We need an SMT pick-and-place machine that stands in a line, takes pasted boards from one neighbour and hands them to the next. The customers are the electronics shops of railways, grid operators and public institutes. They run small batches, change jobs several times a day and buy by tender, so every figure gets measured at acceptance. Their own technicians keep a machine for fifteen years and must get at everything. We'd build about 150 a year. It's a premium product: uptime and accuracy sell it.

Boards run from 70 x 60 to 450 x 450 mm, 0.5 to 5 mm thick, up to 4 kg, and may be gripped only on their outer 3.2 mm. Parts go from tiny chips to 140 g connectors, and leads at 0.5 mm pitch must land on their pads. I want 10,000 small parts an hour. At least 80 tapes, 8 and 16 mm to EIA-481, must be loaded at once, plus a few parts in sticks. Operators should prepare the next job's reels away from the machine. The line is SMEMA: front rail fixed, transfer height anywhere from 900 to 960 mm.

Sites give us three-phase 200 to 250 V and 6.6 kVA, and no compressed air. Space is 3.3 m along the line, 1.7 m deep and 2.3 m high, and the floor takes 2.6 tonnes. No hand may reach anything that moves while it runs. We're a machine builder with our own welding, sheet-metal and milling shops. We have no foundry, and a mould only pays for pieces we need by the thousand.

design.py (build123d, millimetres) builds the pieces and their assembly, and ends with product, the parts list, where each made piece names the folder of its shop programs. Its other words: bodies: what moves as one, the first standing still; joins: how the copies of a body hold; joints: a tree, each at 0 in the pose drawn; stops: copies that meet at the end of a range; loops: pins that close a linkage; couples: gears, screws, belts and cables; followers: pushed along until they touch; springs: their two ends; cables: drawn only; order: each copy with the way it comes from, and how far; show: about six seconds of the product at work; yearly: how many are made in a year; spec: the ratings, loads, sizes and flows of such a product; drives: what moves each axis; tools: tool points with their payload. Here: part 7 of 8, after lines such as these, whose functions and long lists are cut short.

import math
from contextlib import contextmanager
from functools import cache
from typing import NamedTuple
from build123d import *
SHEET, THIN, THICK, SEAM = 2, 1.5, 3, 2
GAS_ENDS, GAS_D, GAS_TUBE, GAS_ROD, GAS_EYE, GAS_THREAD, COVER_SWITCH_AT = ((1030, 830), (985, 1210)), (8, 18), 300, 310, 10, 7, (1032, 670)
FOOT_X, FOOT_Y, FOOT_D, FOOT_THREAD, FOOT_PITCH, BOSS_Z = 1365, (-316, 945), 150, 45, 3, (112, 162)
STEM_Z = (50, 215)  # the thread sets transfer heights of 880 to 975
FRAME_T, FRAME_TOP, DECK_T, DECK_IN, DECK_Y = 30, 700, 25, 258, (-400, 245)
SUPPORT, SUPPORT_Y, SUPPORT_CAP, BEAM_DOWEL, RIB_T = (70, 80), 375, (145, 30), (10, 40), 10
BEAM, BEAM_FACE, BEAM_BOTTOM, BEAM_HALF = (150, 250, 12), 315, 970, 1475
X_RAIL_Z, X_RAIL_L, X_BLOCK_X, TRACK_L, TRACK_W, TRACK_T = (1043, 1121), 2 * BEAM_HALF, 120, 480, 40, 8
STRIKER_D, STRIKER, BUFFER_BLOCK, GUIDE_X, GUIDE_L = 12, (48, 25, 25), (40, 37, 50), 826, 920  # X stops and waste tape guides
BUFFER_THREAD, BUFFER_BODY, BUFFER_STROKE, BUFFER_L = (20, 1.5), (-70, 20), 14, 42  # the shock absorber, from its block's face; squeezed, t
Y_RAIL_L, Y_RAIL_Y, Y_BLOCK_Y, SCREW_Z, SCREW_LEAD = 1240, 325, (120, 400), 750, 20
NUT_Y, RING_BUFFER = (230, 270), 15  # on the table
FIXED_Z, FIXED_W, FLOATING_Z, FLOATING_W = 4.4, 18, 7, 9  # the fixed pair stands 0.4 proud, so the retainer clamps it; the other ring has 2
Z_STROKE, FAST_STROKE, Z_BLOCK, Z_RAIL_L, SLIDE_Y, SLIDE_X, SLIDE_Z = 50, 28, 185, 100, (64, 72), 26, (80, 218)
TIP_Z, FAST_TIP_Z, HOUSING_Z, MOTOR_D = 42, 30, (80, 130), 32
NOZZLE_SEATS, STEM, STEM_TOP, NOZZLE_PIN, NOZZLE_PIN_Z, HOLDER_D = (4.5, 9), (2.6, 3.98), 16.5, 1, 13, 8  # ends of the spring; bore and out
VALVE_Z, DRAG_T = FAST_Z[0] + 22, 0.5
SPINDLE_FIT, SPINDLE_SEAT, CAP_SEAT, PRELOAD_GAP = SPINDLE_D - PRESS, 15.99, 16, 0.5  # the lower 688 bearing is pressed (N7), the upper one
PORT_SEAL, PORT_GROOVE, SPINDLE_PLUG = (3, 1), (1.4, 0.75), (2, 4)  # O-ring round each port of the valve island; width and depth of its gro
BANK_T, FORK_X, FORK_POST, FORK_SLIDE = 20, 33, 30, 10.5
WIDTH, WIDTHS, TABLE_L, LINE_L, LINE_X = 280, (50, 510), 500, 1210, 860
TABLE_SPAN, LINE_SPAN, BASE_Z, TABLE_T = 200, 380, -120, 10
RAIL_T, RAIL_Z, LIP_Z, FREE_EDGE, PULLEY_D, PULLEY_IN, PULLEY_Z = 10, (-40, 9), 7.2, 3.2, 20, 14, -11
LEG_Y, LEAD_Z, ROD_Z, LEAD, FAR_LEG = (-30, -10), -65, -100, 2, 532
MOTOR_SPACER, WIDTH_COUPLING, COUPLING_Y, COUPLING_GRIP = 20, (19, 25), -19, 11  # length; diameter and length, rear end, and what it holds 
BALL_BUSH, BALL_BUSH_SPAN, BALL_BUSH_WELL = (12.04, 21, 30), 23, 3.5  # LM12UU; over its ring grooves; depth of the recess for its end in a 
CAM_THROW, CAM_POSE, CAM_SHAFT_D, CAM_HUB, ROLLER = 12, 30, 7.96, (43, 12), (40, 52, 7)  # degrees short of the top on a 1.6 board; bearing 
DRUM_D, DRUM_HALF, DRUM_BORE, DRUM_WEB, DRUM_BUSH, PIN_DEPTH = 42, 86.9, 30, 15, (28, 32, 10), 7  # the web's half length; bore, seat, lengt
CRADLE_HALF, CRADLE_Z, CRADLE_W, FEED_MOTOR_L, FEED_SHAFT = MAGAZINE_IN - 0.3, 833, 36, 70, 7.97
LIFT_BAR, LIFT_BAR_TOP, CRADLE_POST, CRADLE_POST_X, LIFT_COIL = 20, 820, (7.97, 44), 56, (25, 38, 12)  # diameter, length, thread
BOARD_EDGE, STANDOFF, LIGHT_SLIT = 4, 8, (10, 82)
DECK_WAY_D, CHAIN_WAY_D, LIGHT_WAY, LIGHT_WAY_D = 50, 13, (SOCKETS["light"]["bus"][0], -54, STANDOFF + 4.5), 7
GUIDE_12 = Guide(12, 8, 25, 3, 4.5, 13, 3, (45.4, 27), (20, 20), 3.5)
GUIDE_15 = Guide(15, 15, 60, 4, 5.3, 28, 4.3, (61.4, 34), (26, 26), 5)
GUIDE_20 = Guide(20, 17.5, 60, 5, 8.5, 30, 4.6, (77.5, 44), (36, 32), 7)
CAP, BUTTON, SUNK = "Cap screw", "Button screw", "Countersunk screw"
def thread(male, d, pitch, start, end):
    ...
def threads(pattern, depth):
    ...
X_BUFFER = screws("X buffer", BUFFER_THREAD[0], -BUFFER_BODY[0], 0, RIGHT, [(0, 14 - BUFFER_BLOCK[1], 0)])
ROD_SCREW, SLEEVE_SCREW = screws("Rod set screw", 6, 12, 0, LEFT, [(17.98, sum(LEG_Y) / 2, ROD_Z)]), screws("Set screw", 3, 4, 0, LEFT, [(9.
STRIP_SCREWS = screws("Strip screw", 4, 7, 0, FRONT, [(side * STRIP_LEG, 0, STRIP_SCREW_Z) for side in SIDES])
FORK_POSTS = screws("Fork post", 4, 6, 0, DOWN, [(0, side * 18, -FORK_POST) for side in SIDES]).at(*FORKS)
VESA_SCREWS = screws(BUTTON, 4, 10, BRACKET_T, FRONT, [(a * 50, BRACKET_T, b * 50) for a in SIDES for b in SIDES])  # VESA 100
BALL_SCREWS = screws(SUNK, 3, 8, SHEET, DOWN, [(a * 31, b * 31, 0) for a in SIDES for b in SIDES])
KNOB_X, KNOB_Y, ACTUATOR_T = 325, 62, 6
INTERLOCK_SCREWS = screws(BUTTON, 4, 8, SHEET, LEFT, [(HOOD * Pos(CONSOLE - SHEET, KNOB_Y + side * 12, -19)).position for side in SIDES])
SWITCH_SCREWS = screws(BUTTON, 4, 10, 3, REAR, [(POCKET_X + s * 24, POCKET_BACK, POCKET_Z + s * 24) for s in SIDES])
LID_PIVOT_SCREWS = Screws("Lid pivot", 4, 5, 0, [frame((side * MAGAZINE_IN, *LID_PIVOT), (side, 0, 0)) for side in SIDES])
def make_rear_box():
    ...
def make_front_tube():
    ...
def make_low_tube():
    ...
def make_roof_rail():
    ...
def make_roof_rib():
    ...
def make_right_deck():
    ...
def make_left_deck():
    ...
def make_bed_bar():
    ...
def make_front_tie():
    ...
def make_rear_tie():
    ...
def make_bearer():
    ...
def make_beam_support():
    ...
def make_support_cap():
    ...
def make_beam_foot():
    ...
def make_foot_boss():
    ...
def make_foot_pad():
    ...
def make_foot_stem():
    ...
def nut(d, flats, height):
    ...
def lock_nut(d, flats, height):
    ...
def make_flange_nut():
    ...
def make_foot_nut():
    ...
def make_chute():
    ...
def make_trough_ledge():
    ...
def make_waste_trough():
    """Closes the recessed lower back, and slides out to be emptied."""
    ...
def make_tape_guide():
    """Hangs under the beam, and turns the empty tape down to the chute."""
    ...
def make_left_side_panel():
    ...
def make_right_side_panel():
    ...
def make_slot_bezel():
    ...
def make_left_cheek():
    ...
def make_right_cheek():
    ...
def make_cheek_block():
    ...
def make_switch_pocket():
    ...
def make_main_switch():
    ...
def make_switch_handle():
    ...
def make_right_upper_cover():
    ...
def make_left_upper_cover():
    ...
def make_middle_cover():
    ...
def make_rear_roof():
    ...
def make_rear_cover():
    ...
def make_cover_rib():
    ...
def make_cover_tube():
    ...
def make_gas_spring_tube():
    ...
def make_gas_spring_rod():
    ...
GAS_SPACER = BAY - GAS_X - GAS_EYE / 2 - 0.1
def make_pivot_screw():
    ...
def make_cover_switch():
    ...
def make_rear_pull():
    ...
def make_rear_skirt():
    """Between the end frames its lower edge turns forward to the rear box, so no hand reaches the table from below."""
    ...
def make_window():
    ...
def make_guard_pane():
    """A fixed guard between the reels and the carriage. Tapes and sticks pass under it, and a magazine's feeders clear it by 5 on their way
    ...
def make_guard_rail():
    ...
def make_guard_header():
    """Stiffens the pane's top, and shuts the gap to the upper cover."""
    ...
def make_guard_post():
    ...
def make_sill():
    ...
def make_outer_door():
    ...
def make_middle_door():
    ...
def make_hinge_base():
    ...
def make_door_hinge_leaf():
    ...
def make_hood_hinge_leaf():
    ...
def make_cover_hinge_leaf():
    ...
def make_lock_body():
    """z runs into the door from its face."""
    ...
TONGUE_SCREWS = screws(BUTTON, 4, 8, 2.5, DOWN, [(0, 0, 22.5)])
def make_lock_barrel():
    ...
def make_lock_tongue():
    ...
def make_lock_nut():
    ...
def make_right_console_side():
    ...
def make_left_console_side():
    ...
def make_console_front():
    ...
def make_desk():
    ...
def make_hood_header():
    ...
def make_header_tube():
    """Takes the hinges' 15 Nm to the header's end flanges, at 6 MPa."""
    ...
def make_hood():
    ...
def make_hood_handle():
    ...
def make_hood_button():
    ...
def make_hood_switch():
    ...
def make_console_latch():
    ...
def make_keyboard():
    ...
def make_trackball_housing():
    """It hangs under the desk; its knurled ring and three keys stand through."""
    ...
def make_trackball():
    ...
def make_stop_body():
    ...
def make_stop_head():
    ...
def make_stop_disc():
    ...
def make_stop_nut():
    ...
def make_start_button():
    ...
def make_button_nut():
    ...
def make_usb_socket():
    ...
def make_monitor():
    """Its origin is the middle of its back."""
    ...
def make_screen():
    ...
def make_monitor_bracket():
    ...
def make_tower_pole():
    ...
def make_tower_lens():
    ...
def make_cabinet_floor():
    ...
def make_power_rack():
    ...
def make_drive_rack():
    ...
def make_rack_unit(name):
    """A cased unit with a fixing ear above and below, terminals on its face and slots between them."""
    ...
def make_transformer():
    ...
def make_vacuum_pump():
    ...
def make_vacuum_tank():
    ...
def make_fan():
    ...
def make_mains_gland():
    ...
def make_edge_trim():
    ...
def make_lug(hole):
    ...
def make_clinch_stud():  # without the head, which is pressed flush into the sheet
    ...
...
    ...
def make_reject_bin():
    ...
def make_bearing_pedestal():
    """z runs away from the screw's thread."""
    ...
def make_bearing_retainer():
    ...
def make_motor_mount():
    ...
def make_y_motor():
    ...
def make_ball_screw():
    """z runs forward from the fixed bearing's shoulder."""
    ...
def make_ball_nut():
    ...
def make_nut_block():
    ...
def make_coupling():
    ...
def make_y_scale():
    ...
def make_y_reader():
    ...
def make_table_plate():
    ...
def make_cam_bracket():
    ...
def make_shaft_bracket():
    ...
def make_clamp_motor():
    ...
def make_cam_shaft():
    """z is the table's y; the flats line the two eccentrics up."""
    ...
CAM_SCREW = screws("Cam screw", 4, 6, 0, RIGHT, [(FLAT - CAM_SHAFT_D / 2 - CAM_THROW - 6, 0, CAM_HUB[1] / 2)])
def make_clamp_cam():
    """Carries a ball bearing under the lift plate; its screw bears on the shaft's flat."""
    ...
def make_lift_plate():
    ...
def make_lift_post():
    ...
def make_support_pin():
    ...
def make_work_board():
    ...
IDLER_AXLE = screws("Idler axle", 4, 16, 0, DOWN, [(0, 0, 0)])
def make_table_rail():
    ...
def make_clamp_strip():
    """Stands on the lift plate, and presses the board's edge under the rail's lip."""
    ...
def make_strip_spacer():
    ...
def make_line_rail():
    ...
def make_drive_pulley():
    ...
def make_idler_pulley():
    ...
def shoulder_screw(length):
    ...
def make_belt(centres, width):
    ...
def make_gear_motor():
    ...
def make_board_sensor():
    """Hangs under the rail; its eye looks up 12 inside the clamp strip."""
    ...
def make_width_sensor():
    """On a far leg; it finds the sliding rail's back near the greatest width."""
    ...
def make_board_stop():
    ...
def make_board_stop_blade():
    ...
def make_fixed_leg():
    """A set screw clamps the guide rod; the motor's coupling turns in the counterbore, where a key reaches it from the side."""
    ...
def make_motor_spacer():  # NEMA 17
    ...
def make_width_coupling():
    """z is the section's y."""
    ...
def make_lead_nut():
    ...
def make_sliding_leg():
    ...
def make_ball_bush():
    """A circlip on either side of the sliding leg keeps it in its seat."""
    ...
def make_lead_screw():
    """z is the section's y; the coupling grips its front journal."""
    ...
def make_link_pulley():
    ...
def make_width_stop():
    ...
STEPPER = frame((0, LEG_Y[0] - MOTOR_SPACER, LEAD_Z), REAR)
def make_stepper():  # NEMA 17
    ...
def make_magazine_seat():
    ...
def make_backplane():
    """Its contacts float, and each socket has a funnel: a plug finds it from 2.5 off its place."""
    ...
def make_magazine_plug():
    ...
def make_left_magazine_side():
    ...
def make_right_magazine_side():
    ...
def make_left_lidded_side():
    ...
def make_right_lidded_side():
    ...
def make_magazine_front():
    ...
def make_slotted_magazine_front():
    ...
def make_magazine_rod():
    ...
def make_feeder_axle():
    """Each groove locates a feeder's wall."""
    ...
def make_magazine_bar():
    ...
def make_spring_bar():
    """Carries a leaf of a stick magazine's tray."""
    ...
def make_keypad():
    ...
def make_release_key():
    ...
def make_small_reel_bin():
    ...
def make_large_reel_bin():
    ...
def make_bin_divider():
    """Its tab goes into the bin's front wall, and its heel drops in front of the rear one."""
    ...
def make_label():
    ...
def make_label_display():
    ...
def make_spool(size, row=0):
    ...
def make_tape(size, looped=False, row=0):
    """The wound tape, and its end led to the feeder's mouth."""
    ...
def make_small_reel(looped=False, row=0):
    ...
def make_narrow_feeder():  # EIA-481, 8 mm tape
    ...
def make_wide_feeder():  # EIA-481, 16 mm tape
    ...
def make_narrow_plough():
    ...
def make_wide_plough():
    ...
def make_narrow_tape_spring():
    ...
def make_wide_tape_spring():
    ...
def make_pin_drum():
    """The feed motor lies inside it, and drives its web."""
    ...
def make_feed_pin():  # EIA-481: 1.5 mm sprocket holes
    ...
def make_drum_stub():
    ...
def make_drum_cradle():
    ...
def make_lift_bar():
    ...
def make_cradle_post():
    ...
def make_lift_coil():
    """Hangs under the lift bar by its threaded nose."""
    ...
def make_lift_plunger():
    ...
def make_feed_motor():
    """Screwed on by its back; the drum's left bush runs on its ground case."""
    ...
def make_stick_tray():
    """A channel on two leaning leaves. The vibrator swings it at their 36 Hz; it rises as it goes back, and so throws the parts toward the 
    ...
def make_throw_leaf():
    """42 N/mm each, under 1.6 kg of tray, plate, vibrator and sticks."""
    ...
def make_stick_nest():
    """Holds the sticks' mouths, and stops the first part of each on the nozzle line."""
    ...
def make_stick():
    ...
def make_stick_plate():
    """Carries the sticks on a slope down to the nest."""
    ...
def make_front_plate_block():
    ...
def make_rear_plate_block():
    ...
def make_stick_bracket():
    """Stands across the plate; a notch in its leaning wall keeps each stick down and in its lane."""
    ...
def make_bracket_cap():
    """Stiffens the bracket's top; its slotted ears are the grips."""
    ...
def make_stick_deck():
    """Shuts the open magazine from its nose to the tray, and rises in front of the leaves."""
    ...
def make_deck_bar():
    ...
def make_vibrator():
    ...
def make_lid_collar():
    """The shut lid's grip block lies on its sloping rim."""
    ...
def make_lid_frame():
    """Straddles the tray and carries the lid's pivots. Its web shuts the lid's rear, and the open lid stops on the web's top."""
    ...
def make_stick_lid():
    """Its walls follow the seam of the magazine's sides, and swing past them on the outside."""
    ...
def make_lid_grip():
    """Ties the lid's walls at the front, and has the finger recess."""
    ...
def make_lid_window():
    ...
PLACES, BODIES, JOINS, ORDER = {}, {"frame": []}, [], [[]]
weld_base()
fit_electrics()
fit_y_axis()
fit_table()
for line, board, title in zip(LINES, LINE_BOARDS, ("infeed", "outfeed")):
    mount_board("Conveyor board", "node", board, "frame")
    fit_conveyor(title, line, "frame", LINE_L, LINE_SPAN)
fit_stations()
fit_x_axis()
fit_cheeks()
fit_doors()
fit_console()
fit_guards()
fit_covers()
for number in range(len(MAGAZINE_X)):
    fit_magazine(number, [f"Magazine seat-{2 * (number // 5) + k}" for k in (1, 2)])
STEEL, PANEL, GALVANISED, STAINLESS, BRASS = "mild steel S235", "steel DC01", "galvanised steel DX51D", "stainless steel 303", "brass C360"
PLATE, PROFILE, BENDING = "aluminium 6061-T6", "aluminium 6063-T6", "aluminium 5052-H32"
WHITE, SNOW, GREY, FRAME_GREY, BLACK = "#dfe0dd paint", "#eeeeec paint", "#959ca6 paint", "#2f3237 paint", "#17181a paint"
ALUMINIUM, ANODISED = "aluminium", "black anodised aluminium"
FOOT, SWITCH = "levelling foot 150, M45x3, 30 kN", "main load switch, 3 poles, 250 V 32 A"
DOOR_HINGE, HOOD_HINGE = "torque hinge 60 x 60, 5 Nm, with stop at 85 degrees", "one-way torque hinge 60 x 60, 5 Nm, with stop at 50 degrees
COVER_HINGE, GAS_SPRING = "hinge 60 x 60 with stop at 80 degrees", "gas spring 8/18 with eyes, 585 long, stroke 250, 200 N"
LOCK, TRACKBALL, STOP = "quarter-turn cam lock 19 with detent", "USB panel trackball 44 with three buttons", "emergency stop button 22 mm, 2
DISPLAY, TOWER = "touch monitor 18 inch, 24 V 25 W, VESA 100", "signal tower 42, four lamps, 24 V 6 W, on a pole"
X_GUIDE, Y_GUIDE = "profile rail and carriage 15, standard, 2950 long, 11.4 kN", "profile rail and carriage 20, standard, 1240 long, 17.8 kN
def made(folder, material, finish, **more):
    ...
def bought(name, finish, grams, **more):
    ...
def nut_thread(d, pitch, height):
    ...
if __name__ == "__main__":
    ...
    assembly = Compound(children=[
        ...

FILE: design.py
        *[at * make_rear_box() for at in PLACES["Rear box"]],  # Rear box
        *[at * make_front_tube() for at in PLACES["Front tube"]],  # Front tube
        *[at * make_low_tube() for at in PLACES["Low tube"]],  # Low tube
        *[at * make_roof_rail() for at in PLACES["Roof rail"]],  # Roof rail
        *[at * make_trough_ledge() for at in PLACES["Trough ledge"]],  # Trough ledge
        *[at * make_front_tie() for at in PLACES["Front tie"]],  # Front tie
        *[at * make_rear_tie() for at in PLACES["Rear tie"]],  # Rear tie
        *[at * make_bed_bar() for at in PLACES["Bed bar"]],  # Bed bar
        *[at * make_left_deck() for at in PLACES["Left deck"]],  # Left deck
        *[at * make_right_deck() for at in PLACES["Right deck"]],  # Right deck
        *[at * make_bearer() for at in PLACES["Bearer"]],  # Bearer
        *[at * ring(DECK_WAY_D - 6, DECK_WAY_D, DECK_T, DECK_WAY_D + 8, 2) for at in PLACES["Deck grommet"]],  # Deck grommet
        *[at * make_beam_support() for at in PLACES["Beam support"]],  # Beam support
        *[at * make_support_cap() for at in PLACES["Support cap"]],  # Support cap
        *[at * make_roof_rib() for at in PLACES["Roof rib"]],  # Roof rib
        *[at * make_foot_boss() for at in PLACES["Foot boss"]],  # Foot boss
        *[at * make_foot_pad() for at in PLACES["Foot pad"]],  # Foot pad
        *[at * make_foot_stem() for at in PLACES["Foot stem"]],  # Foot stem
        *[at * make_foot_nut() for at in PLACES["Foot nut"]],  # Foot nut
        *[at * make_power_rack() for at in PLACES["Power rack"]],  # Power rack
        *[at * make_clinch_nut(4) for at in PLACES["Clinch nut M4"]],  # Clinch nut M4
        *[at * make_drive_rack() for at in PLACES["Drive rack"]],  # Drive rack
        *[at * make_cabinet_floor() for at in PLACES["Cabinet floor"]],  # Cabinet floor
        *[at * make_clinch_nut(6) for at in PLACES["Clinch nut M6"]],  # Clinch nut M6
        *[at * make_clinch_nut(5) for at in PLACES["Clinch nut M5"]],  # Clinch nut M5
        *[at * make_edge_trim() for at in PLACES["Edge trim"]],  # Edge trim
        *[at * make_mains_gland() for at in PLACES["Mains gland"]],  # Mains gland
        *[at * make_lug(6.4) for at in PLACES["Earth lug"]],  # Earth lug
        *[at * make_gland_nut() for at in PLACES["Gland nut"]],  # Gland nut
        *[at * make_rack_unit("Terminal block") for at in PLACES["Terminal block"]],  # Terminal block
        *[at * make_rack_unit("Circuit breaker") for at in PLACES["Circuit breaker"]],  # Circuit breaker
        *[at * make_rack_unit("Mains filter") for at in PLACES["Mains filter"]],  # Mains filter
        *[at * make_rack_unit("Branch breaker") for at in PLACES["Branch breaker"]],  # Branch breaker
        *[at * make_rack_unit("Contactor") for at in PLACES["Contactor"]],  # Contactor
        *[at * make_rack_unit("Safety relay") for at in PLACES["Safety relay"]],  # Safety relay
        *[at * make_rack_unit("Computer") for at in PLACES["Computer"]],  # Computer
        *[at * make_rack_unit("X drive") for at in PLACES["X drive"]],  # X drive
        *[at * make_rack_unit("Y drive") for at in PLACES["Y drive"]],  # Y drive
        *[at * make_rack_unit("Head supply") for at in PLACES["Head supply"]],  # Head supply
        *[at * make_rack_unit("Logic supply") for at in PLACES["Logic supply"]],  # Logic supply
        *[at * make_fan() for at in PLACES["Fan"]],  # Fan
        *[at * make_transformer() for at in PLACES["Transformer"]],  # Transformer
        *[at * make_vacuum_pump() for at in PLACES["Vacuum pump"]],  # Vacuum pump
        *[at * make_vacuum_tank() for at in PLACES["Vacuum tank"]],  # Vacuum tank
        *[at * make_chute() for at in PLACES["Chute"]],  # Chute
        *[at * make_waste_trough() for at in PLACES["Waste trough"]],  # Waste trough
        *[at * make_guide_rail(GUIDE_20, Y_RAIL_L) for at in PLACES["Y rail"]],  # Y rail
        *[at * make_guide_block(GUIDE_20) for at in PLACES["Y block"]],  # Y block
        *[at * make_y_scale() for at in PLACES["Y scale"]],  # Y scale
        *[at * make_y_reader() for at in PLACES["Y reader"]],  # Y reader
        *[at * make_ball_screw() for at in PLACES["Ball screw"]],  # Ball screw
        *[at * make_ball_nut() for at in PLACES["Ball nut"]],  # Ball nut
        *[at * make_nut_block() for at in PLACES["Nut block"]],  # Nut block
        *[at * ring(24, 50, RING_BUFFER) for at in PLACES["Y buffer"]],  # Y buffer
        *[at * make_bearing_pedestal() for at in PLACES["Bearing pedestal"]],  # Bearing pedestal
        *[at * bearing_ring(15, 32, FLOATING_W, True) for at in PLACES["Floating bearing outer ring"]],  # Floating bearing outer ring
        *[at * bearing_ring(15, 32, FLOATING_W, False) for at in PLACES["Floating bearing inner ring"]],  # Floating bearing inner ring
        *[at * make_circlip(15) for at in PLACES["Bearing circlip"]],  # Bearing circlip
        *[at * ring(23.6, 32, 18) for at in PLACES["Fixed bearing outer ring"]],  # Fixed bearing outer ring
        *[at * ring(15, 23.5, 18) for at in PLACES["Fixed bearing inner ring"]],  # Fixed bearing inner ring
        *[at * make_bearing_retainer() for at in PLACES["Bearing retainer"]],  # Bearing retainer
        *[at * ring(15.05, 21, 10) for at in PLACES["Bearing spacer"]],  # Bearing spacer
        *[at * nut(15, 22, 8) for at in PLACES["Bearing locknut"]],  # Bearing locknut
        *[at * make_coupling() for at in PLACES["Coupling"]],  # Coupling
        *[at * make_motor_mount() for at in PLACES["Motor mount"]],  # Motor mount
        *[at * make_y_motor() for at in PLACES["Y motor"]],  # Y motor
        *[at * motor_shaft(14, 35) for at in PLACES["Y motor shaft"]],  # Y motor shaft
        *[at * make_chain_tray() for at in PLACES["Chain tray"]],  # Chain tray
        *[at * make_y_chain_end() for at in PLACES["Y chain end"]],  # Y chain end
        *[at * make_table_plate() for at in PLACES["Table plate"]],  # Table plate
        *[at * ring(12, 16, TABLE_T) for at in PLACES["Lift bush"]],  # Lift bush
        *[at * hexagon_post(3, 5.5, STANDOFF, 3) for at in PLACES["Standoff"]],  # Standoff
        *[at * make_conveyor_board() for at in PLACES["Conveyor board"]],  # Conveyor board
        *[at * make_cam_shaft() for at in PLACES["Cam shaft"]],  # Cam shaft
        *[at * make_clamp_cam() for at in PLACES["Clamp cam"]],  # Clamp cam
        *[at * bearing_ring(*ROLLER, True) for at in PLACES["Roller outer ring"]],  # Roller outer ring
        *[at * bearing_ring(*ROLLER, False) for at in PLACES["Roller inner ring"]],  # Roller inner ring
        *[at * make_shaft_bracket() for at in PLACES["Shaft bracket"]],  # Shaft bracket
        *[at * ring(8, 12, 8, 16, 2) for at in PLACES["Cam shaft bush"]],  # Cam shaft bush
        *[at * ring(CAM_SHAFT_D, 20, 25) for at in PLACES["Cam coupling"]],  # Cam coupling
        *[at * make_cam_bracket() for at in PLACES["Cam bracket"]],  # Cam bracket
        *[at * make_clamp_motor() for at in PLACES["Clamp motor"]],  # Clamp motor
        *[at * motor_shaft(8, 20) for at in PLACES["Clamp motor shaft"]],  # Clamp motor shaft
        *[at * make_lift_plate() for at in PLACES["Lift plate"]],  # Lift plate
        *[at * make_lift_post() for at in PLACES["Lift post"]],  # Lift post
        *[at * make_sliding_leg() for at in PLACES["Sliding leg"]],  # Sliding leg
        *[at * make_ball_bush() for at in PLACES["Ball bush"]],  # Ball bush
        *[at * make_circlip(BALL_BUSH[1]) for at in PLACES["Bush circlip"]],  # Bush circlip
        *[at * make_lead_screw() for at in PLACES["Lead screw"]],  # Lead screw
        *[at * make_lead_nut() for at in PLACES["Lead nut"]],  # Lead nut
        *[at * pin(11.97, FAR_LEG - 2 * LEG_Y[0]) for at in PLACES["Guide rod"]],  # Guide rod
        *[at * make_width_stop() for at in PLACES["Width stop"]],  # Width stop
        *[at * make_motor_spacer() for at in PLACES["Motor spacer"]],  # Motor spacer
        *[at * ring(8, 12, 8, 16, 2) for at in PLACES["Lead screw bush"]],  # Lead screw bush
        *[at * make_fixed_leg() for at in PLACES["Fixed leg"]],  # Fixed leg
        *[at * make_link_pulley() for at in PLACES["Link pulley"]],  # Link pulley
        *[at * make_set_screw(3, 4) for at in PLACES["Set screw"]],  # Set screw
        *[at * make_set_screw(ROD_SCREW.d, ROD_SCREW.length) for at in PLACES["Rod set screw"]],  # Rod set screw
        *[at * make_set_screw(CAM_SCREW.d, CAM_SCREW.length) for at in PLACES["Cam screw"]],  # Cam screw
        *[at * make_stepper() for at in PLACES["Width motor"]],  # Width motor
        *[at * motor_shaft(5, COUPLING_Y - WIDTH_COUPLING[1] + COUPLING_GRIP - STEPPER.position.Y) for at in PLACES["Width motor shaft"]],  # Width motor shaft
        *[at * make_width_coupling() for at in PLACES["Width coupling"]],  # Width coupling
        *[at * make_belt(2 * TABLE_SPAN, 6) for at in PLACES["Table link belt"]],  # Table link belt
        *[at * make_table_rail() for at in PLACES["Table rail"]],  # Table rail
        *[at * make_gear_motor() for at in PLACES["Gear motor"]],  # Gear motor
        *[at * motor_shaft(4, 15) for at in PLACES["Gear motor shaft"]],  # Gear motor shaft
        *[at * make_idler_pulley() for at in PLACES["Idler pulley"]],  # Idler pulley
        *[at * make_drive_pulley() for at in PLACES["Drive pulley"]],  # Drive pulley
        *[at * shoulder_screw(IDLER_AXLE.length) for at in PLACES["Idler axle"]],  # Idler axle
        *[at * make_belt(TABLE_L - 2 * PULLEY_IN, 2.9) for at in PLACES["Table belt"]],  # Table belt
        *[at * make_board_sensor() for at in PLACES["Board sensor"]],  # Board sensor
        *[at * make_width_sensor() for at in PLACES["Width sensor"]],  # Width sensor
        *[at * make_board_stop() for at in PLACES["Board stop"]],  # Board stop
        *[at * make_board_stop_blade() for at in PLACES["Board stop blade"]],  # Board stop blade
        *[at * make_strip_spacer() for at in PLACES["Strip spacer"]],  # Strip spacer
        *[at * make_clamp_strip() for at in PLACES["Clamp strip"]],  # Clamp strip
        *[at * shoulder_screw(STRIP_SCREWS.length) for at in PLACES["Strip screw"]],  # Strip screw
        *[at * make_support_pin() for at in PLACES["Support pin"]],  # Support pin
        *[at * ring(0, 10, 3) for at in PLACES["Magnet"]],  # Magnet
        *[at * make_work_board() for at in PLACES["Work board"]],  # Work board
        *[at * make_belt(2 * LINE_SPAN, 6) for at in PLACES["Line link belt"]],  # Line link belt
        *[at * make_line_rail() for at in PLACES["Line rail"]],  # Line rail
        *[at * make_belt(LINE_L - 2 * PULLEY_IN, 2.9) for at in PLACES["Line belt"]],  # Line belt
        *[at * make_station_stand() for at in PLACES["Station stand"]],  # Station stand
        *[at * make_scanner() for at in PLACES["Scanner"]],  # Scanner
        *[at * make_light_board() for at in PLACES["Light board"]],  # Light board
        *[at * make_light_housing() for at in PLACES["Light housing"]],  # Light housing
        *[at * ring(LIGHT_WAY_D - 2.5, LIGHT_WAY_D, 3.5, LIGHT_WAY_D + 2, 1) for at in PLACES["Light grommet"]],  # Light grommet
        *[at * make_tool_bank() for at in PLACES["Tool bank"]],  # Tool bank
        *[at * make_reject_bin() for at in PLACES["Reject bin"]],  # Reject bin
        *[at * hexagon_post(4, 7, FORK_POST, FORK_POSTS.length) for at in PLACES["Fork post"]],  # Fork post
        *[at * make_nozzle_fork() for at in PLACES["Nozzle fork"]],  # Nozzle fork
        *[at * make_large_nozzle() for at in PLACES["Large nozzle"]],  # Large nozzle
        *[at * make_fine_nozzle() for at in PLACES["Fine nozzle"]],  # Fine nozzle
        *[at * make_medium_nozzle() for at in PLACES["Medium nozzle"]],  # Medium nozzle
        *[at * make_magazine_seat() for at in PLACES["Magazine seat"]],  # Magazine seat
        *[at * make_backplane() for at in PLACES["Backplane"]],  # Backplane
        *[at * make_beam() for at in PLACES["Beam"]],  # Beam
        *[at * make_left_face_plate() for at in PLACES["Left face plate"]],  # Left face plate
        *[at * make_right_face_plate() for at in PLACES["Right face plate"]],  # Right face plate
        *[at * make_beam_foot() for at in PLACES["Beam foot"]],  # Beam foot
        *[at * pin(*BEAM_DOWEL) for at in PLACES["Beam dowel"]],  # Beam dowel
        *[at * ring(CHAIN_WAY_D - 3, CHAIN_WAY_D, BEAM[2], CHAIN_WAY_D + 2, 1.5) for at in PLACES["Beam grommet"]],  # Beam grommet
        *[at * make_guide_rail(GUIDE_15, X_RAIL_L) for at in PLACES["X rail"]],  # X rail
        *[at * make_rail_strip() for at in PLACES["Rail strip"]],  # Rail strip
        *[at * make_magnet_plate() for at in PLACES["Magnet plate"]],  # Magnet plate
        *[at * make_x_scale() for at in PLACES["X scale"]],  # X scale
        *[at * make_guide_block(GUIDE_15) for at in PLACES["X block"]],  # X block
        *[at * make_buffer_block() for at in PLACES["Buffer block"]],  # Buffer block
        *[at * make_x_buffer() for at in PLACES["X buffer"]],  # X buffer
        *[at * nut(BUFFER_THREAD[0], 24, 6) for at in PLACES["Buffer nut"]],  # Buffer nut
        *[at * make_tape_guide() for at in PLACES["Tape guide"]],  # Tape guide
        *[at * make_carriage_plate() for at in PLACES["Carriage plate"]],  # Carriage plate
        *[at * make_x_coil() for at in PLACES["X coil"]],  # X coil
        *[at * make_x_reader() for at in PLACES["X reader"]],  # X reader
        *[at * pin(STRIKER_D, 32) for at in PLACES["Striker pin"]],  # Striker pin
        *[at * make_striker() for at in PLACES["Striker"]],  # Striker
        *[at * pin(6, 28) for at in PLACES["Stop pin"]],  # Stop pin
        *[at * make_guide_rail(GUIDE_12, Z_RAIL_L) for at in PLACES["Z rail"]],  # Z rail
        *[at * make_guide_block(GUIDE_12) for at in PLACES["Z block"]],  # Z block
        *[at * make_z_magnet_way() for at in PLACES["Z magnet way"]],  # Z magnet way
        *[at * make_z_coil() for at in PLACES["Z coil"]],  # Z coil
        *[at * make_z_reader() for at in PLACES["Z reader"]],  # Z reader
        *[at * make_spindle_housing() for at in PLACES["Spindle housing"]],  # Spindle housing
        *[at * bearing_ring(8, 16, 5, True) for at in PLACES["Spindle bearing outer ring"]],  # Spindle bearing outer ring
        *[at * bearing_ring(8, 16, 5, False) for at in PLACES["Spindle bearing inner ring"]],  # Spindle bearing inner ring
        *[at * make_precision_spindle() for at in PLACES["Precision spindle"]],  # Precision spindle
        *[at * ring(17, MOTOR_D - 0.04, 20) for at in PLACES["Spindle stator"]],  # Spindle stator
        *[at * ring(10.04, 16.4, 20) for at in PLACES["Spindle rotor"]],  # Spindle rotor
        *[at * ring(20.6, MOTOR_D - 0.04, 7) for at in PLACES["Encoder head"]],  # Encoder head
        *[at * ring(10.04, 20, 7) for at in PLACES["Encoder ring"]],  # Encoder ring
        *[at * ring(13, 15.8, PRELOAD_GAP) for at in PLACES["Wave washer"]],  # Wave washer
        *[at * ring(7.2, 9.6, DRAG_T) for at in PLACES["Drag washer"]],  # Drag washer
        *[at * make_spindle_cap() for at in PLACES["Spindle cap"]],  # Spindle cap
        *[at * make_vacuum_fitting() for at in PLACES["Vacuum fitting"]],  # Vacuum fitting
        *[at * make_nozzle_seal() for at in PLACES["Nozzle seal"]],  # Nozzle seal
        *[at * make_nozzle() for at in PLACES["Nozzle"]],  # Nozzle
        *[at * pin(NOZZLE_PIN, HOLDER_D) for at in PLACES["Nozzle pin"]],  # Nozzle pin
        *[at * make_nozzle_spring() for at in PLACES["Nozzle spring"]],  # Nozzle spring
        *[at * make_nozzle_holder() for at in PLACES["Nozzle holder"]],  # Nozzle holder
        *[at * make_z_slide() for at in PLACES["Z slide"]],  # Z slide
        *[at * make_z_scale() for at in PLACES["Z scale"]],  # Z scale
        *[at * spring_pin(16) for at in PLACES["Short spring pin"]],  # Short spring pin
        *[at * spring_pin(40) for at in PLACES["Long spring pin"]],  # Long spring pin
        *[at * make_z_spring() for at in PLACES["Z spring"]],  # Z spring
        *[at * make_selector_bar() for at in PLACES["Selector bar"]],  # Selector bar
        *[at * make_lead_post() for at in PLACES["Lead post"]],  # Lead post
        *[at * make_selector_coil() for at in PLACES["Selector coil"]],  # Selector coil
        *[at * make_selector_plunger() for at in PLACES["Selector plunger"]],  # Selector plunger
        *[at * make_fast_z_spring() for at in PLACES["Fast Z spring"]],  # Fast Z spring
        *[at * make_spindle_block() for at in PLACES["Spindle block"]],  # Spindle block
        *[at * make_spindle_bush() for at in PLACES["Spindle bush"]],  # Spindle bush
        *[at * make_gear_deck() for at in PLACES["Gear deck"]],  # Gear deck
        *[at * make_fast_motor() for at in PLACES["Spindle motor"]],  # Spindle motor
        *[at * make_spindle_motor_shaft() for at in PLACES["Spindle motor shaft"]],  # Spindle motor shaft
        *[at * make_spindle_pinion() for at in PLACES["Spindle pinion"]],  # Spindle pinion
        *[at * make_spindle_gear() for at in PLACES["Spindle gear"]],  # Spindle gear
        *[at * make_gear_cover() for at in PLACES["Gear cover"]],  # Gear cover
        *[at * make_fast_spindle() for at in PLACES["Fast spindle"]],  # Fast spindle
        *[at * make_spindle_collar() for at in PLACES["Spindle collar"]],  # Spindle collar
        *[at * make_spindle_spring() for at in PLACES["Spindle spring"]],  # Spindle spring
        *[at * make_spindle_button() for at in PLACES["Spindle button"]],  # Spindle button
        *[at * pin(*SPINDLE_PLUG) for at in PLACES["Spindle plug"]],  # Spindle plug
        *[at * make_valve_island() for at in PLACES["Valve island"]],  # Valve island
        *[at * make_port_seal() for at in PLACES["Port seal"]],  # Port seal
        *[at * make_island_valve() for at in PLACES["Island valve"]],  # Island valve
        *[at * make_valve_plug_rail() for at in PLACES["Valve plug rail"]],  # Valve plug rail
        *[at * pin(9, 5) for at in PLACES["Valve filter"]],  # Valve filter
        *[at * make_vacuum_sensors() for at in PLACES["Vacuum sensors"]],  # Vacuum sensors
        *[at * make_camera_bracket() for at in PLACES["Camera bracket"]],  # Camera bracket
        *[at * make_fiducial_camera() for at in PLACES["Fiducial camera"]],  # Fiducial camera
        *[at * make_single_valve() for at in PLACES["Single valve"]],  # Single valve
        *[at * make_chain_bracket() for at in PLACES["Chain bracket"]],  # Chain bracket
        *[at * make_x_chain_end() for at in PLACES["X chain end"]],  # X chain end
        *[at * make_head_board() for at in PLACES["Head board"]],  # Head board
        *[at * make_left_side_panel() for at in PLACES["Left side panel"]],  # Left side panel
        *[at * make_slot_bezel() for at in PLACES["Slot bezel"]],  # Slot bezel
        *[at * make_left_cheek() for at in PLACES["Left cheek"]],  # Left cheek
        *[at * make_cheek_block() for at in PLACES["Cheek block"]],  # Cheek block
        *[at * make_switch_pocket() for at in PLACES["Switch pocket"]],  # Switch pocket
        *[at * make_main_switch() for at in PLACES["Main switch"]],  # Main switch
        *[at * make_switch_handle() for at in PLACES["Switch handle"]],  # Switch handle
        *[at * make_right_side_panel() for at in PLACES["Right side panel"]],  # Right side panel
        *[at * make_right_cheek() for at in PLACES["Right cheek"]],  # Right cheek
        *[at * make_sill() for at in PLACES["Sill"]],  # Sill
        *[at * make_lug(4.3) for at in PLACES["Wire eye"]],  # Wire eye
        *[at * make_outer_door() for at in PLACES["Outer door"]],  # Outer door
        *[at * make_clinch_stud() for at in PLACES["Clinch stud"]],  # Clinch stud
        *[at * lock_nut(4, 7, 3.2) for at in PLACES["Stud nut"]],  # Stud nut
        *[at * make_flange_nut() for at in PLACES["Flange nut"]],  # Flange nut
        *[at * make_lock_body() for at in PLACES["Lock body"]],  # Lock body
        *[at * make_lock_barrel() for at in PLACES["Lock barrel"]],  # Lock barrel
        *[at * make_lock_nut() for at in PLACES["Lock nut"]],  # Lock nut
        *[at * make_lock_tongue() for at in PLACES["Lock tongue"]],  # Lock tongue
        *[at * make_hinge_base() for at in PLACES["Door hinge base"]],  # Door hinge base
        *[at * make_door_hinge_leaf() for at in PLACES["Door hinge leaf"]],  # Door hinge leaf
        *[at * make_middle_door() for at in PLACES["Middle door"]],  # Middle door
        *[at * make_left_console_side() for at in PLACES["Left console side"]],  # Left console side
        *[at * make_right_console_side() for at in PLACES["Right console side"]],  # Right console side
        *[at * make_hood_switch() for at in PLACES["Hood switch"]],  # Hood switch
        *[at * make_console_front() for at in PLACES["Console front"]],  # Console front
        *[at * make_console_latch() for at in PLACES["Console latch"]],  # Console latch
        *[at * make_desk() for at in PLACES["Desk"]],  # Desk
        *[at * make_start_button() for at in PLACES["Start button"]],  # Start button
        *[at * make_button_nut() for at in PLACES["Button nut"]],  # Button nut
        *[at * make_stop_disc() for at in PLACES["Stop disc"]],  # Stop disc
        *[at * make_stop_body() for at in PLACES["Stop body"]],  # Stop body
        *[at * make_stop_head() for at in PLACES["Stop head"]],  # Stop head
        *[at * make_stop_nut() for at in PLACES["Stop nut"]],  # Stop nut
        *[at * make_usb_socket() for at in PLACES["USB socket"]],  # USB socket
        *[at * make_trackball_housing() for at in PLACES["Trackball housing"]],  # Trackball housing
        *[at * make_trackball() for at in PLACES["Trackball"]],  # Trackball
        *[at * make_keyboard() for at in PLACES["Keyboard"]],  # Keyboard
        *[at * make_hood_header() for at in PLACES["Hood header"]],  # Hood header
        *[at * make_header_tube() for at in PLACES["Header tube"]],  # Header tube
        *[at * make_hood() for at in PLACES["Hood"]],  # Hood
        *[at * make_hood_handle() for at in PLACES["Hood handle"]],  # Hood handle
        *[at * make_hood_button() for at in PLACES["Hood button"]],  # Hood button
        *[at * ring(4.5, 28, ACTUATOR_T) for at in PLACES["Switch actuator"]],  # Switch actuator
        *[at * make_hinge_base() for at in PLACES["Hood hinge base"]],  # Hood hinge base
        *[at * make_hood_hinge_leaf() for at in PLACES["Hood hinge leaf"]],  # Hood hinge leaf
        *[at * lock_nut(6, 10, 5.2) for at in PLACES["Hood nut"]],  # Hood nut
        *[at * make_left_upper_cover() for at in PLACES["Left upper cover"]],  # Left upper cover
        *[at * make_right_upper_cover() for at in PLACES["Right upper cover"]],  # Right upper cover
        *[at * make_middle_cover() for at in PLACES["Middle cover"]],  # Middle cover
        *[at * make_rear_roof() for at in PLACES["Rear roof"]],  # Rear roof
        *[at * make_window() for at in PLACES["Window"]],  # Window
        *[at * make_guard_pane() for at in PLACES["Guard pane"]],  # Guard pane
        *[at * make_guard_rail() for at in PLACES["Guard rail"]],  # Guard rail
        *[at * make_guard_header() for at in PLACES["Guard header"]],  # Guard header
        *[at * make_guard_post() for at in PLACES["Guard post"]],  # Guard post
        *[at * make_rear_cover() for at in PLACES["Rear cover"]],  # Rear cover

        *[at * make_cover_rib() for at in PLACES["Cover rib"]],  # Cover rib
        *[at * make_cover_tube() for at in PLACES["Cover tube"]],  # Cover tube
        *[at * make_hinge_base() for at in PLACES["Cover hinge base"]],  # Cover hinge base
        *[at * make_cover_hinge_leaf() for at in PLACES["Cover hinge leaf"]],  # Cover hinge leaf
        *[at * make_gas_spring_tube() for at in PLACES["Gas spring tube"]],  # Gas spring tube
        *[at * make_gas_spring_rod() for at in PLACES["Gas spring rod"]],  # Gas spring rod
        *[at * ring(8.1, 13, GAS_SPACER) for at in PLACES["Pivot spacer"]],  # Pivot spacer
        *[at * make_pivot_screw() for at in PLACES["Pivot screw"]],  # Pivot screw
        *[at * make_cover_switch() for at in PLACES["Cover switch"]],  # Cover switch
        *[at * make_rear_pull() for at in PLACES["Rear pull"]],  # Rear pull
        *[at * make_rear_skirt() for at in PLACES["Rear skirt"]],  # Rear skirt
        *[at * make_tower_lens() for at in PLACES["White lens"]],  # White lens
        *[at * make_tower_lens() for at in PLACES["Green lens"]],  # Green lens
        *[at * make_tower_lens() for at in PLACES["Amber lens"]],  # Amber lens
        *[at * make_tower_lens() for at in PLACES["Red lens"]],  # Red lens
        *[at * make_tower_pole() for at in PLACES["Tower pole"]],  # Tower pole
        *[at * make_monitor() for at in PLACES["Monitor"]],  # Monitor
        *[at * make_screen() for at in PLACES["Screen"]],  # Screen
        *[at * make_monitor_bracket() for at in PLACES["Monitor bracket"]],  # Monitor bracket
        *[at * make_left_magazine_side() for at in PLACES["Left magazine side"]],  # Left magazine side
        *[at * make_feeder_axle() for at in PLACES["Feeder axle"]],  # Feeder axle
        *[at * make_magazine_rod() for at in PLACES["Magazine rod"]],  # Magazine rod
        *[at * make_magazine_bar() for at in PLACES["Magazine bar"]],  # Magazine bar
        *[at * make_spring_bar() for at in PLACES["Spring bar"]],  # Spring bar
        *[at * make_magazine_plug() for at in PLACES["Magazine plug"]],  # Magazine plug
        *[at * make_magazine_board() for at in PLACES["Magazine board"]],  # Magazine board
        *[at * make_right_magazine_side() for at in PLACES["Right magazine side"]],  # Right magazine side
        *[at * make_left_lidded_side() for at in PLACES["Left lidded side"]],  # Left lidded side
        *[at * make_right_lidded_side() for at in PLACES["Right lidded side"]],  # Right lidded side
        *[at * make_magazine_front() for at in PLACES["Magazine front"]],  # Magazine front
        *[at * make_keypad() for at in PLACES["Keypad"]],  # Keypad
        *[at * make_release_key() for at in PLACES["Release key"]],  # Release key
        *[at * make_stick_tray() for at in PLACES["Stick tray"]],  # Stick tray
        *[at * make_stick_plate() for at in PLACES["Stick plate"]],  # Stick plate
        *[at * make_front_plate_block() for at in PLACES["Front plate block"]],  # Front plate block
        *[at * make_rear_plate_block() for at in PLACES["Rear plate block"]],  # Rear plate block
        *[at * make_stick_bracket() for at in PLACES["Stick bracket"]],  # Stick bracket
        *[at * make_bracket_cap() for at in PLACES["Bracket cap"]],  # Bracket cap
        *[at * make_stick_deck() for at in PLACES["Stick deck"]],  # Stick deck
        *[at * make_deck_bar() for at in PLACES["Deck bar"]],  # Deck bar
        *[at * make_throw_leaf() for at in PLACES["Throw leaf"]],  # Throw leaf
        *[at * make_vibrator() for at in PLACES["Vibrator"]],  # Vibrator
        *[at * shoulder_screw(LID_PIVOT_SCREWS.length) for at in PLACES["Lid pivot"]],  # Lid pivot
        *[at * make_stick_nest() for at in PLACES["Stick nest"]],  # Stick nest
        *[at * make_stick() for at in PLACES["Stick"]],  # Stick
        *[at * make_pin_drum() for at in PLACES["Pin drum"]],  # Pin drum
        *[at * make_feed_pin() for at in PLACES["Feed pin"]],  # Feed pin
        *[at * make_drum_stub() for at in PLACES["Drum stub"]],  # Drum stub
        *[at * make_drum_cradle() for at in PLACES["Drum cradle"]],  # Drum cradle
        *[at * make_lift_bar() for at in PLACES["Lift bar"]],  # Lift bar
        *[at * make_feed_motor() for at in PLACES["Feed motor"]],  # Feed motor
        *[at * motor_shaft(FEED_SHAFT, 24) for at in PLACES["Feed motor shaft"]],  # Feed motor shaft
        *[at * ring(*DRUM_BUSH) for at in PLACES["Drum bush"]],  # Drum bush
        *[at * ring(8, 11, LIFT_BAR) for at in PLACES["Cradle bush"]],  # Cradle bush
        *[at * make_cradle_post() for at in PLACES["Cradle post"]],  # Cradle post
        *[at * make_lift_coil() for at in PLACES["Lift coil"]],  # Lift coil
        *[at * make_lift_plunger() for at in PLACES["Lift plunger"]],  # Lift plunger
        *[at * make_wide_feeder() for at in PLACES["Wide feeder"]],  # Wide feeder
        *[at * make_wide_tape_spring() for at in PLACES["Wide tape spring"]],  # Wide tape spring
        *[at * make_wide_plough() for at in PLACES["Wide plough"]],  # Wide plough
        *[at * make_large_reel_bin() for at in PLACES["Large reel bin"]],  # Large reel bin
        *[at * make_label() for at in PLACES["Label"]],  # Label
        *[at * make_label_display() for at in PLACES["Label display"]],  # Label display
        *[at * make_spool("large") for at in PLACES["Blue large reel"]],  # Blue large reel
        *[at * make_tape("large") for at in PLACES["Embossed tape"]],  # Embossed tape
        *[at * make_spool("large") for at in PLACES["White large reel"]],  # White large reel
        *[at * make_slotted_magazine_front() for at in PLACES["Slotted magazine front"]],  # Slotted magazine front
        *[at * make_spool("large") for at in PLACES["Black large reel"]],  # Black large reel
        *[at * make_spool("large") for at in PLACES["Navy large reel"]],  # Navy large reel
        *[at * make_narrow_feeder() for at in PLACES["Narrow feeder"]],  # Narrow feeder
        *[at * make_narrow_tape_spring() for at in PLACES["Narrow tape spring"]],  # Narrow tape spring
        *[at * make_narrow_plough() for at in PLACES["Narrow plough"]],  # Narrow plough
        *[at * make_small_reel_bin() for at in PLACES["Small reel bin"]],  # Small reel bin
        *[at * make_bin_divider() for at in PLACES["Bin divider"]],  # Bin divider
        *[at * make_small_reel() for at in PLACES["White small reel"]],  # White small reel
        *[at * make_small_reel(True) for at in PLACES["Looped small reel"]],  # Looped small reel
        *[at * make_small_reel() for at in PLACES["Navy small reel"]],  # Navy small reel
        *[at * make_small_reel(row=1) for at in PLACES["Black small reel"]],  # Black small reel
        *[at * make_lid_collar() for at in PLACES["Lid collar"]],  # Lid collar
        *[at * make_lid_frame() for at in PLACES["Lid frame"]],  # Lid frame
        *[at * make_lid_grip() for at in PLACES["Lid grip"]],  # Lid grip
        *[at * make_clinch_nut(3) for at in PLACES["Clinch nut M3"]],  # Clinch nut M3
        *[at * make_stick_lid() for at in PLACES["Stick lid"]],  # Stick lid
        *[at * make_lid_window() for at in PLACES["Lid window"]],  # Lid window
        *[at * make_screw(BUTTON, 3, 6) for at in PLACES["Button screw M3x6"]],  # Button screw M3x6
        *[at * make_screw(BUTTON, 3, 8) for at in PLACES["Button screw M3x8"]],  # Button screw M3x8
        *[at * make_screw(BUTTON, 3, 10) for at in PLACES["Button screw M3x10"]],  # Button screw M3x10
        *[at * make_screw(BUTTON, 4, 6) for at in PLACES["Button screw M4x6"]],  # Button screw M4x6
        *[at * make_screw(BUTTON, 4, 8) for at in PLACES["Button screw M4x8"]],  # Button screw M4x8
        *[at * make_screw(BUTTON, 4, 10) for at in PLACES["Button screw M4x10"]],  # Button screw M4x10
        *[at * make_screw(BUTTON, 4, 12) for at in PLACES["Button screw M4x12"]],  # Button screw M4x12
        *[at * make_screw(BUTTON, 4, 16) for at in PLACES["Button screw M4x16"]],  # Button screw M4x16
        *[at * make_screw(BUTTON, 5, 8) for at in PLACES["Button screw M5x8"]],  # Button screw M5x8
        *[at * make_screw(BUTTON, 5, 12) for at in PLACES["Button screw M5x12"]],  # Button screw M5x12
        *[at * make_screw(BUTTON, 5, 16) for at in PLACES["Button screw M5x16"]],  # Button screw M5x16
        *[at * make_screw(BUTTON, 6, 10) for at in PLACES["Button screw M6x10"]],  # Button screw M6x10
        *[at * make_screw(BUTTON, 6, 16) for at in PLACES["Button screw M6x16"]],  # Button screw M6x16
        *[at * make_screw(CAP, 3, 8) for at in PLACES["Cap screw M3x8"]],  # Cap screw M3x8
        *[at * make_screw(CAP, 3, 10) for at in PLACES["Cap screw M3x10"]],  # Cap screw M3x10
        *[at * make_screw(CAP, 3, 12) for at in PLACES["Cap screw M3x12"]],  # Cap screw M3x12
        *[at * make_screw(CAP, 3, 16) for at in PLACES["Cap screw M3x16"]],  # Cap screw M3x16
        *[at * make_screw(CAP, 3, 20) for at in PLACES["Cap screw M3x20"]],  # Cap screw M3x20
        *[at * make_screw(CAP, 3, 30) for at in PLACES["Cap screw M3x30"]],  # Cap screw M3x30
        *[at * make_screw(CAP, 3, 40) for at in PLACES["Cap screw M3x40"]],  # Cap screw M3x40
        *[at * make_screw(CAP, 3, 45) for at in PLACES["Cap screw M3x45"]],  # Cap screw M3x45
        *[at * make_screw(CAP, 4, 8) for at in PLACES["Cap screw M4x8"]],  # Cap screw M4x8
        *[at * make_screw(CAP, 4, 12) for at in PLACES["Cap screw M4x12"]],  # Cap screw M4x12
        *[at * make_screw(CAP, 4, 16) for at in PLACES["Cap screw M4x16"]],  # Cap screw M4x16
        *[at * make_screw(CAP, 4, 20) for at in PLACES["Cap screw M4x20"]],  # Cap screw M4x20
        *[at * make_screw(CAP, 4, 25) for at in PLACES["Cap screw M4x25"]],  # Cap screw M4x25
        *[at * make_screw(CAP, 4, 30) for at in PLACES["Cap screw M4x30"]],  # Cap screw M4x30
        *[at * make_screw(CAP, 5, 10) for at in PLACES["Cap screw M5x10"]],  # Cap screw M5x10
        *[at * make_screw(CAP, 5, 12) for at in PLACES["Cap screw M5x12"]],  # Cap screw M5x12
        *[at * make_screw(CAP, 5, 16) for at in PLACES["Cap screw M5x16"]],  # Cap screw M5x16
        *[at * make_screw(CAP, 5, 20) for at in PLACES["Cap screw M5x20"]],  # Cap screw M5x20
        *[at * make_screw(CAP, 6, 16) for at in PLACES["Cap screw M6x16"]],  # Cap screw M6x16
        *[at * make_screw(CAP, 6, 20) for at in PLACES["Cap screw M6x20"]],  # Cap screw M6x20
        *[at * make_screw(CAP, 6, 25) for at in PLACES["Cap screw M6x25"]],  # Cap screw M6x25
        *[at * make_screw(CAP, 6, 50) for at in PLACES["Cap screw M6x50"]],  # Cap screw M6x50
        *[at * make_screw(CAP, 12, 55) for at in PLACES["Cap screw M12x55"]],  # Cap screw M12x55
        *[at * make_screw(SUNK, 2, 6) for at in PLACES["Countersunk screw M2x6"]],  # Countersunk screw M2x6
        *[at * make_screw(SUNK, 3, 6) for at in PLACES["Countersunk screw M3x6"]],  # Countersunk screw M3x6
        *[at * make_screw(SUNK, 3, 8) for at in PLACES["Countersunk screw M3x8"]],  # Countersunk screw M3x8
        *[at * make_screw(SUNK, 3, 10) for at in PLACES["Countersunk screw M3x10"]],  # Countersunk screw M3x10
        *[at * make_screw(SUNK, 4, 12) for at in PLACES["Countersunk screw M4x12"]],  # Countersunk screw M4x12
        *[at * make_screw(SUNK, 6, 45) for at in PLACES["Countersunk screw M6x45"]],  # Countersunk screw M6x45
    ])

product = {
    "name": "Split-axis SMT pick-and-place machine",
    "yearly": 150,
    "pieces": {
        "End frame": made("end_frame", STEEL, FRAME_GREY),
        "Main box": made("main_box", STEEL, FRAME_GREY),
        "Rear box": made("rear_box", STEEL, FRAME_GREY),
        "Front tube": made("front_tube", STEEL, FRAME_GREY),
        "Low tube": made("low_tube", STEEL, FRAME_GREY),
        "Roof rail": made("roof_rail", STEEL, FRAME_GREY),
        "Roof rib": made("roof_rib", STEEL, FRAME_GREY),
        "Left deck": made("left_deck", STEEL, FRAME_GREY),
        "Right deck": made("right_deck", STEEL, FRAME_GREY),
        "Bed bar": made("bed_bar", STEEL, FRAME_GREY),
        "Front tie": made("front_tie", STEEL, FRAME_GREY),
        "Rear tie": made("rear_tie", STEEL, FRAME_GREY),
        "Bearer": made("bearer", STEEL, FRAME_GREY),
        "Beam support": made("beam_support", STEEL, FRAME_GREY),
        "Support cap": made("support_cap", STEEL, FRAME_GREY),
        "Trough ledge": made("trough_ledge", STEEL, FRAME_GREY),
        "Foot boss": made("foot_boss", STEEL, FRAME_GREY, threads=[thread(False, FOOT_THREAD, FOOT_PITCH, (0, 0, 0), (0, 0, BOSS_Z[1] - BOSS_Z[0]))]),
        "Beam": made("beam", STEEL, BLACK),
        "Left face plate": made("left_face_plate", STEEL, BLACK),
        "Right face plate": made("right_face_plate", STEEL, BLACK),
        "Beam foot": made("beam_foot", STEEL, BLACK),
        "Beam dowel": {"bought": "ISO2338 10x40"},
        "Foot pad": bought(FOOT, "#45474a paint", 3100, material="steel"),
        "Foot stem": bought(FOOT, "bright steel", 2450, material="steel", threads=[thread(True, FOOT_THREAD, FOOT_PITCH, (0, 0, STEM_Z[0]), (0, 0, STEM_Z[1]))]),
        "Foot nut": bought("thin hexagon nut M45x3", "zinc steel", 560, material="steel", threads=nut_thread(FOOT_THREAD, FOOT_PITCH, 22)),
        "Chute": made("chute", GALVANISED, "zinc steel"),
        "Power rack": made("power_rack", GALVANISED, "zinc steel"),
        "Drive rack": made("drive_rack", GALVANISED, "zinc steel"),
        "Cabinet floor": made("cabinet_floor", GALVANISED, "zinc steel"),
        "Tape guide": made("tape_guide", PANEL, BLACK),
        "Waste trough": made("waste_trough", BENDING, WHITE),
        "Chain tray": made("chain_tray", GALVANISED, "zinc steel"),
        "Buffer block": made("buffer_block", STEEL, "blackened steel", threads=[thread(False, *BUFFER_THREAD, *[X_BUFFER.places[0].position + (x, 0, 0) for x in (0, BUFFER_BLOCK[0])])]),
        "Left side panel": made("left_side_panel", PANEL, GREY),
        "Right side panel": made("right_side_panel", PANEL, GREY),
        "Slot bezel": made("slot_bezel", PANEL, BLACK),
        "Left cheek": made("left_cheek", "ABS", GREY),
        "Right cheek": made("right_cheek", "ABS", GREY),
        "Cheek block": made("cheek_block", "ABS", "grey plastic"),
        "Switch pocket": made("switch_pocket", "PA12", GREY),
        "Main switch": bought(SWITCH, "black plastic", 260, material="PA6", threads=threads(SWITCH_SCREWS, 8)),
        "Switch handle": bought("handle for a load switch, black, padlockable", "black plastic", 45, material="PA6"),
        "Left upper cover": made("left_upper_cover", PANEL, WHITE),
        "Right upper cover": made("right_upper_cover", PANEL, WHITE),
        "Middle cover": made("middle_cover", PANEL, WHITE),
        "Rear roof": made("rear_roof", PANEL, WHITE),
        "Rear skirt": made("rear_skirt", PANEL, WHITE),
        "Sill": made("sill", PANEL, WHITE),
        "Outer door": made("outer_door", PANEL, WHITE),
        "Middle door": made("middle_door", PANEL, WHITE),
        "Console front": made("console_front", PANEL, WHITE),
        "Rear cover": made("rear_cover", BENDING, WHITE, inside=BLACK),
        "Cover rib": made("cover_rib", BENDING, BLACK),
        "Cover tube": made("cover_tube", PROFILE, BLACK),
        "Cover hinge base": bought(COVER_HINGE, "zinc steel", 75, material="steel"),
        "Cover hinge leaf": bought(COVER_HINGE, "zinc steel", 65, material="steel"),
        "Gas spring tube": bought(GAS_SPRING, BLACK, 150, material="steel"),
        "Gas spring rod": bought(GAS_SPRING, "chrome", 125, material="steel"),
        "Pivot spacer": bought("spacer sleeve 8.1 x 13 x 8.4", "zinc steel", 5, material="steel"),
        "Pivot screw": bought("shoulder screw 8 x 18.6, M6", "blackened steel", 14, material="steel", threads=[thread(True, 6, 1, (0, 0, 0), (0, 0, -GAS_THREAD))]),
        "Cover switch": bought("coded magnetic safety switch, 2 NC, 24 V", "black plastic", 25, material="PA6"),
        "Rear pull": bought("recessed pull 220 x 44", "black plastic", 70, material="ABS"),
        "Window": made("window", "PC", "#3a4046 clear"),
        "Guard pane": made("guard_pane", "PC", "clear"),
        "Guard rail": made("guard_rail", PLATE, ALUMINIUM),
        "Guard header": made("guard_header", PANEL, BLACK),
        "Guard post": made("guard_post", PANEL, GREY),
        "Door hinge base": bought(DOOR_HINGE, "zinc steel", 75, material="steel"),
        "Door hinge leaf": bought(DOOR_HINGE, "zinc steel", 65, material="steel"),
        "Hood hinge base": bought(HOOD_HINGE, "blackened steel", 75, material="steel"),
        "Hood hinge leaf": bought(HOOD_HINGE, "blackened steel", 65, material="steel"),
        "Lock body": bought(LOCK, "chrome", 28, material="zinc", threads=[thread(True, 19, 1, (0, 0, 0), (0, 0, 19.8))]),
        "Lock barrel": bought(LOCK, "chrome", 18, material="zinc", threads=threads(TONGUE_SCREWS, 7)),
        "Lock tongue": bought("cam lock tongue 45", "zinc steel", 17, material="steel"),
        "Lock nut": bought("panel nut M19x1", "zinc steel", 6, material="steel", threads=nut_thread(19, 1, 4)),
        "Left console side": made("left_console_side", PANEL, BLACK),
        "Right console side": made("right_console_side", PANEL, BLACK),
        "Hood header": made("hood_header", PANEL, BLACK),
        "Header tube": made("header_tube", STEEL, BLACK),
        "Monitor bracket": made("monitor_bracket", STEEL, BLACK),
        "Desk": made("desk", PANEL, "#37383b paint"),
        "Hood": made("hood", "PC", "#4a5056 clear"),
        "Hood handle": made("hood_handle", PROFILE, ALUMINIUM),
        "Hood button": made("hood_button", PLATE, ALUMINIUM),
        "Hood switch": bought("coded magnetic safety switch, 2 NC, 24 V, with brass inserts", "black plastic", 30, material="PA6", threads=threads(INTERLOCK_SCREWS, 8)),
        "Switch actuator": bought("coded magnet 28 x 6 for a safety switch", "black plastic", 9, material="PA6"),
        "Hood nut": {"bought": "ISO7040 M6"},
        "Stud nut": {"bought": "ISO10511 M4"},
        "Flange nut": bought("flanged lock nut M4", "zinc steel", 1.6, material="steel", threads=nut_thread(4, 0.7, 5)),
        "Clinch nut M3": {"bought": "CLINCH M3"},
        "Clinch nut M4": {"bought": "CLINCH M4"},
        "Clinch nut M5": {"bought": "CLINCH M5"},
        "Clinch nut M6": {"bought": "CLINCH M6"},
        "Clinch stud": {"bought": "STUD M4x10"},
        "Wire eye": bought("crimp eye M4", "zinc steel", 3, material="steel"),
        "Console latch": bought("flush slide latch 72 x 54", "black plastic", 16, material="ABS"),
        "Keyboard": bought("USB keyboard 430 x 115, on adhesive pads", "white plastic", 560, material="ABS"),
        "Trackball housing": bought(TRACKBALL, "black plastic", 90, material="ABS", threads=threads(BALL_SCREWS, 8)),
        "Trackball": bought(TRACKBALL, "#dfe3e6 plastic", 60, material="bakelite"),
        "Stop body": bought(STOP, "black plastic", 45, material="PA6", threads=[thread(True, 22, 1, (0, 0, 0), (0, 0, -14))]),
        "Stop head": bought(STOP, "#d2201c plastic", 15, material="PA6"),
        "Stop disc": bought("emergency stop backing disc 62", "#f2c114 plastic", 4, material="PC"),
        "Stop nut": bought("panel nut M22x1", "black plastic", 3, material="PA6", threads=nut_thread(22, 1, 5)),
        "Start button": bought("panel push button 12 mm, 1 NO, 24 V", "#e8d02a plastic", 8, material="PA6", threads=[thread(True, 12, 0.75, (0, 0, 0), (0, 0, -20))]),
        "Button nut": bought("panel nut M12x0.75", "zinc steel", 2, material="steel", threads=nut_thread(12, 0.75, 3)),
        "USB socket": bought("twin USB type A panel socket", "#8d9094 plastic", 14, material="ABS"),
        "Monitor": bought(DISPLAY, "#26272a plastic", 2600, material="ABS", threads=threads(VESA_SCREWS, 9)),
        "Screen": bought(DISPLAY, "#dde8ea plastic", 600, material="glass"),
        "Tower pole": bought(TOWER, ALUMINIUM, 420, material="aluminium"),
        "White lens": bought(TOWER, "#eef6f4 plastic", 35, material="PC"),
        "Green lens": bought(TOWER, "#2fc45a plastic", 35, material="PC"),
        "Amber lens": bought(TOWER, "#f29a12 plastic", 35, material="PC"),
        "Red lens": bought(TOWER, "#c81e1e plastic", 35, material="PC"),
        "Terminal block": bought("mains terminal block with earth bar, 5 x 6 mm2, 32 A", "grey plastic", 250, material="PC V0"),
        "Mains filter": bought("three-phase mains filter 250 V 25 A", "zinc steel", 1400, material="steel"),
        "Circuit breaker": bought("circuit breaker, 3 poles, D20, 250 V", "white plastic", 420, material="PC V0"),
        "Branch breaker": bought("two circuit breakers, 2 poles, C16 and C6, 250 V", "white plastic", 460, material="PC V0"),
        "Contactor": bought("contactor, 4 poles, 25 A, coil 24 V 5 W", "grey plastic", 520, material="PC V0"),
        "Safety relay": bought("two-channel safety relay with instant and delayed contacts, 24 V 3 W", "#f2c114 plastic", 260, material="PC V0"),
        "Computer": bought("industrial computer with CAN, frame grabber and powered GigE port, 24 V 90 W", "#2d3035 paint", 6200, material="steel"),
        "X drive": bought("servo drive 230 V, 6 A, 18 A peak, with safe stop 1, safe torque off, braking resistor and dynamic brake", "#2d3035 plastic", 2100, material="PC V0"),
        "Y drive": bought("servo drive 230 V, 2.8 A, 9 A peak, with safe stop 1, safe torque off, braking resistor and dynamic brake", "#2d3035 plastic", 1100, material="PC V0"),
        "Head supply": bought("enclosed power supply 230 V to 24 V, 20 A, with eight fused outputs", ALUMINIUM, 1300, material="steel"),
        "Logic supply": bought("enclosed power supply 230 V to 24 V, 10 A", ALUMINIUM, 1000, material="steel"),
        "Transformer": bought("three-phase transformer 200-250 V to 230 V, 6.6 kVA, inrush under 8 times rated", "#55595e paint", 48000, material="steel"),
        "Vacuum pump": bought("diaphragm vacuum pump 230 V 200 W, 60 l/min, on rubber mounts", ALUMINIUM, 6500, material="aluminium"),
        "Vacuum tank": bought("vacuum reservoir 1.5 l with filter", ALUMINIUM, 1100, material="aluminium"),
        "Fan": bought("fan 120 x 25, 24 V 4 W", "black plastic", 160, material="PBT-GF30"),
        "Mains gland": bought("cable gland M25", "grey plastic", 18, material="PA6", threads=[thread(True, 25, 1.5, (0, 0, THICK), (0, 0, -8))]),
        "Edge trim": bought("edge protector strip for 3 mm sheet, 410 long", "black rubber", 14, material="rubber"),
        "Deck grommet": bought("push-in cable grommet 50 x 25", "black rubber", 24, material="rubber"),
        "Beam grommet": bought("push-in cable grommet 13 x 16", "black rubber", 1, material="rubber"),
        "Light grommet": bought("push-in cable grommet 7 x 3.5", "black rubber", 0.2, material="rubber"),
        "Earth lug": bought("ring terminal M6 for 6 mm2", "copper", 3, material="copper"),
        "Gland nut": bought("gland nut M25x1.5", "grey plastic", 4, material="PA6", threads=nut_thread(25, 1.5, 5)),
        "Head board": made("head_board", "FR4", "green"),
        "Conveyor board": made("conveyor_board", "FR4", "green"),
        "Magazine board": made("magazine_board", "FR4", "green"),
        "Light board": made("light_board", "FR4", "green"),
        "Standoff": bought("hexagon standoff M3 x 8, stud 3", "brass", 1.3, material="brass", threads=[thread(True, 3, 0.5, (0, 0, 0), (0, 0, -3)), thread(False, 3, 0.5, (0, 0, STANDOFF), (0, 0, STANDOFF - 6))]),
        "X rail": bought(X_GUIDE, "ground steel", 4275, material="bearing steel"),
        "Rail strip": made("rail_strip", STEEL, "zinc steel"),
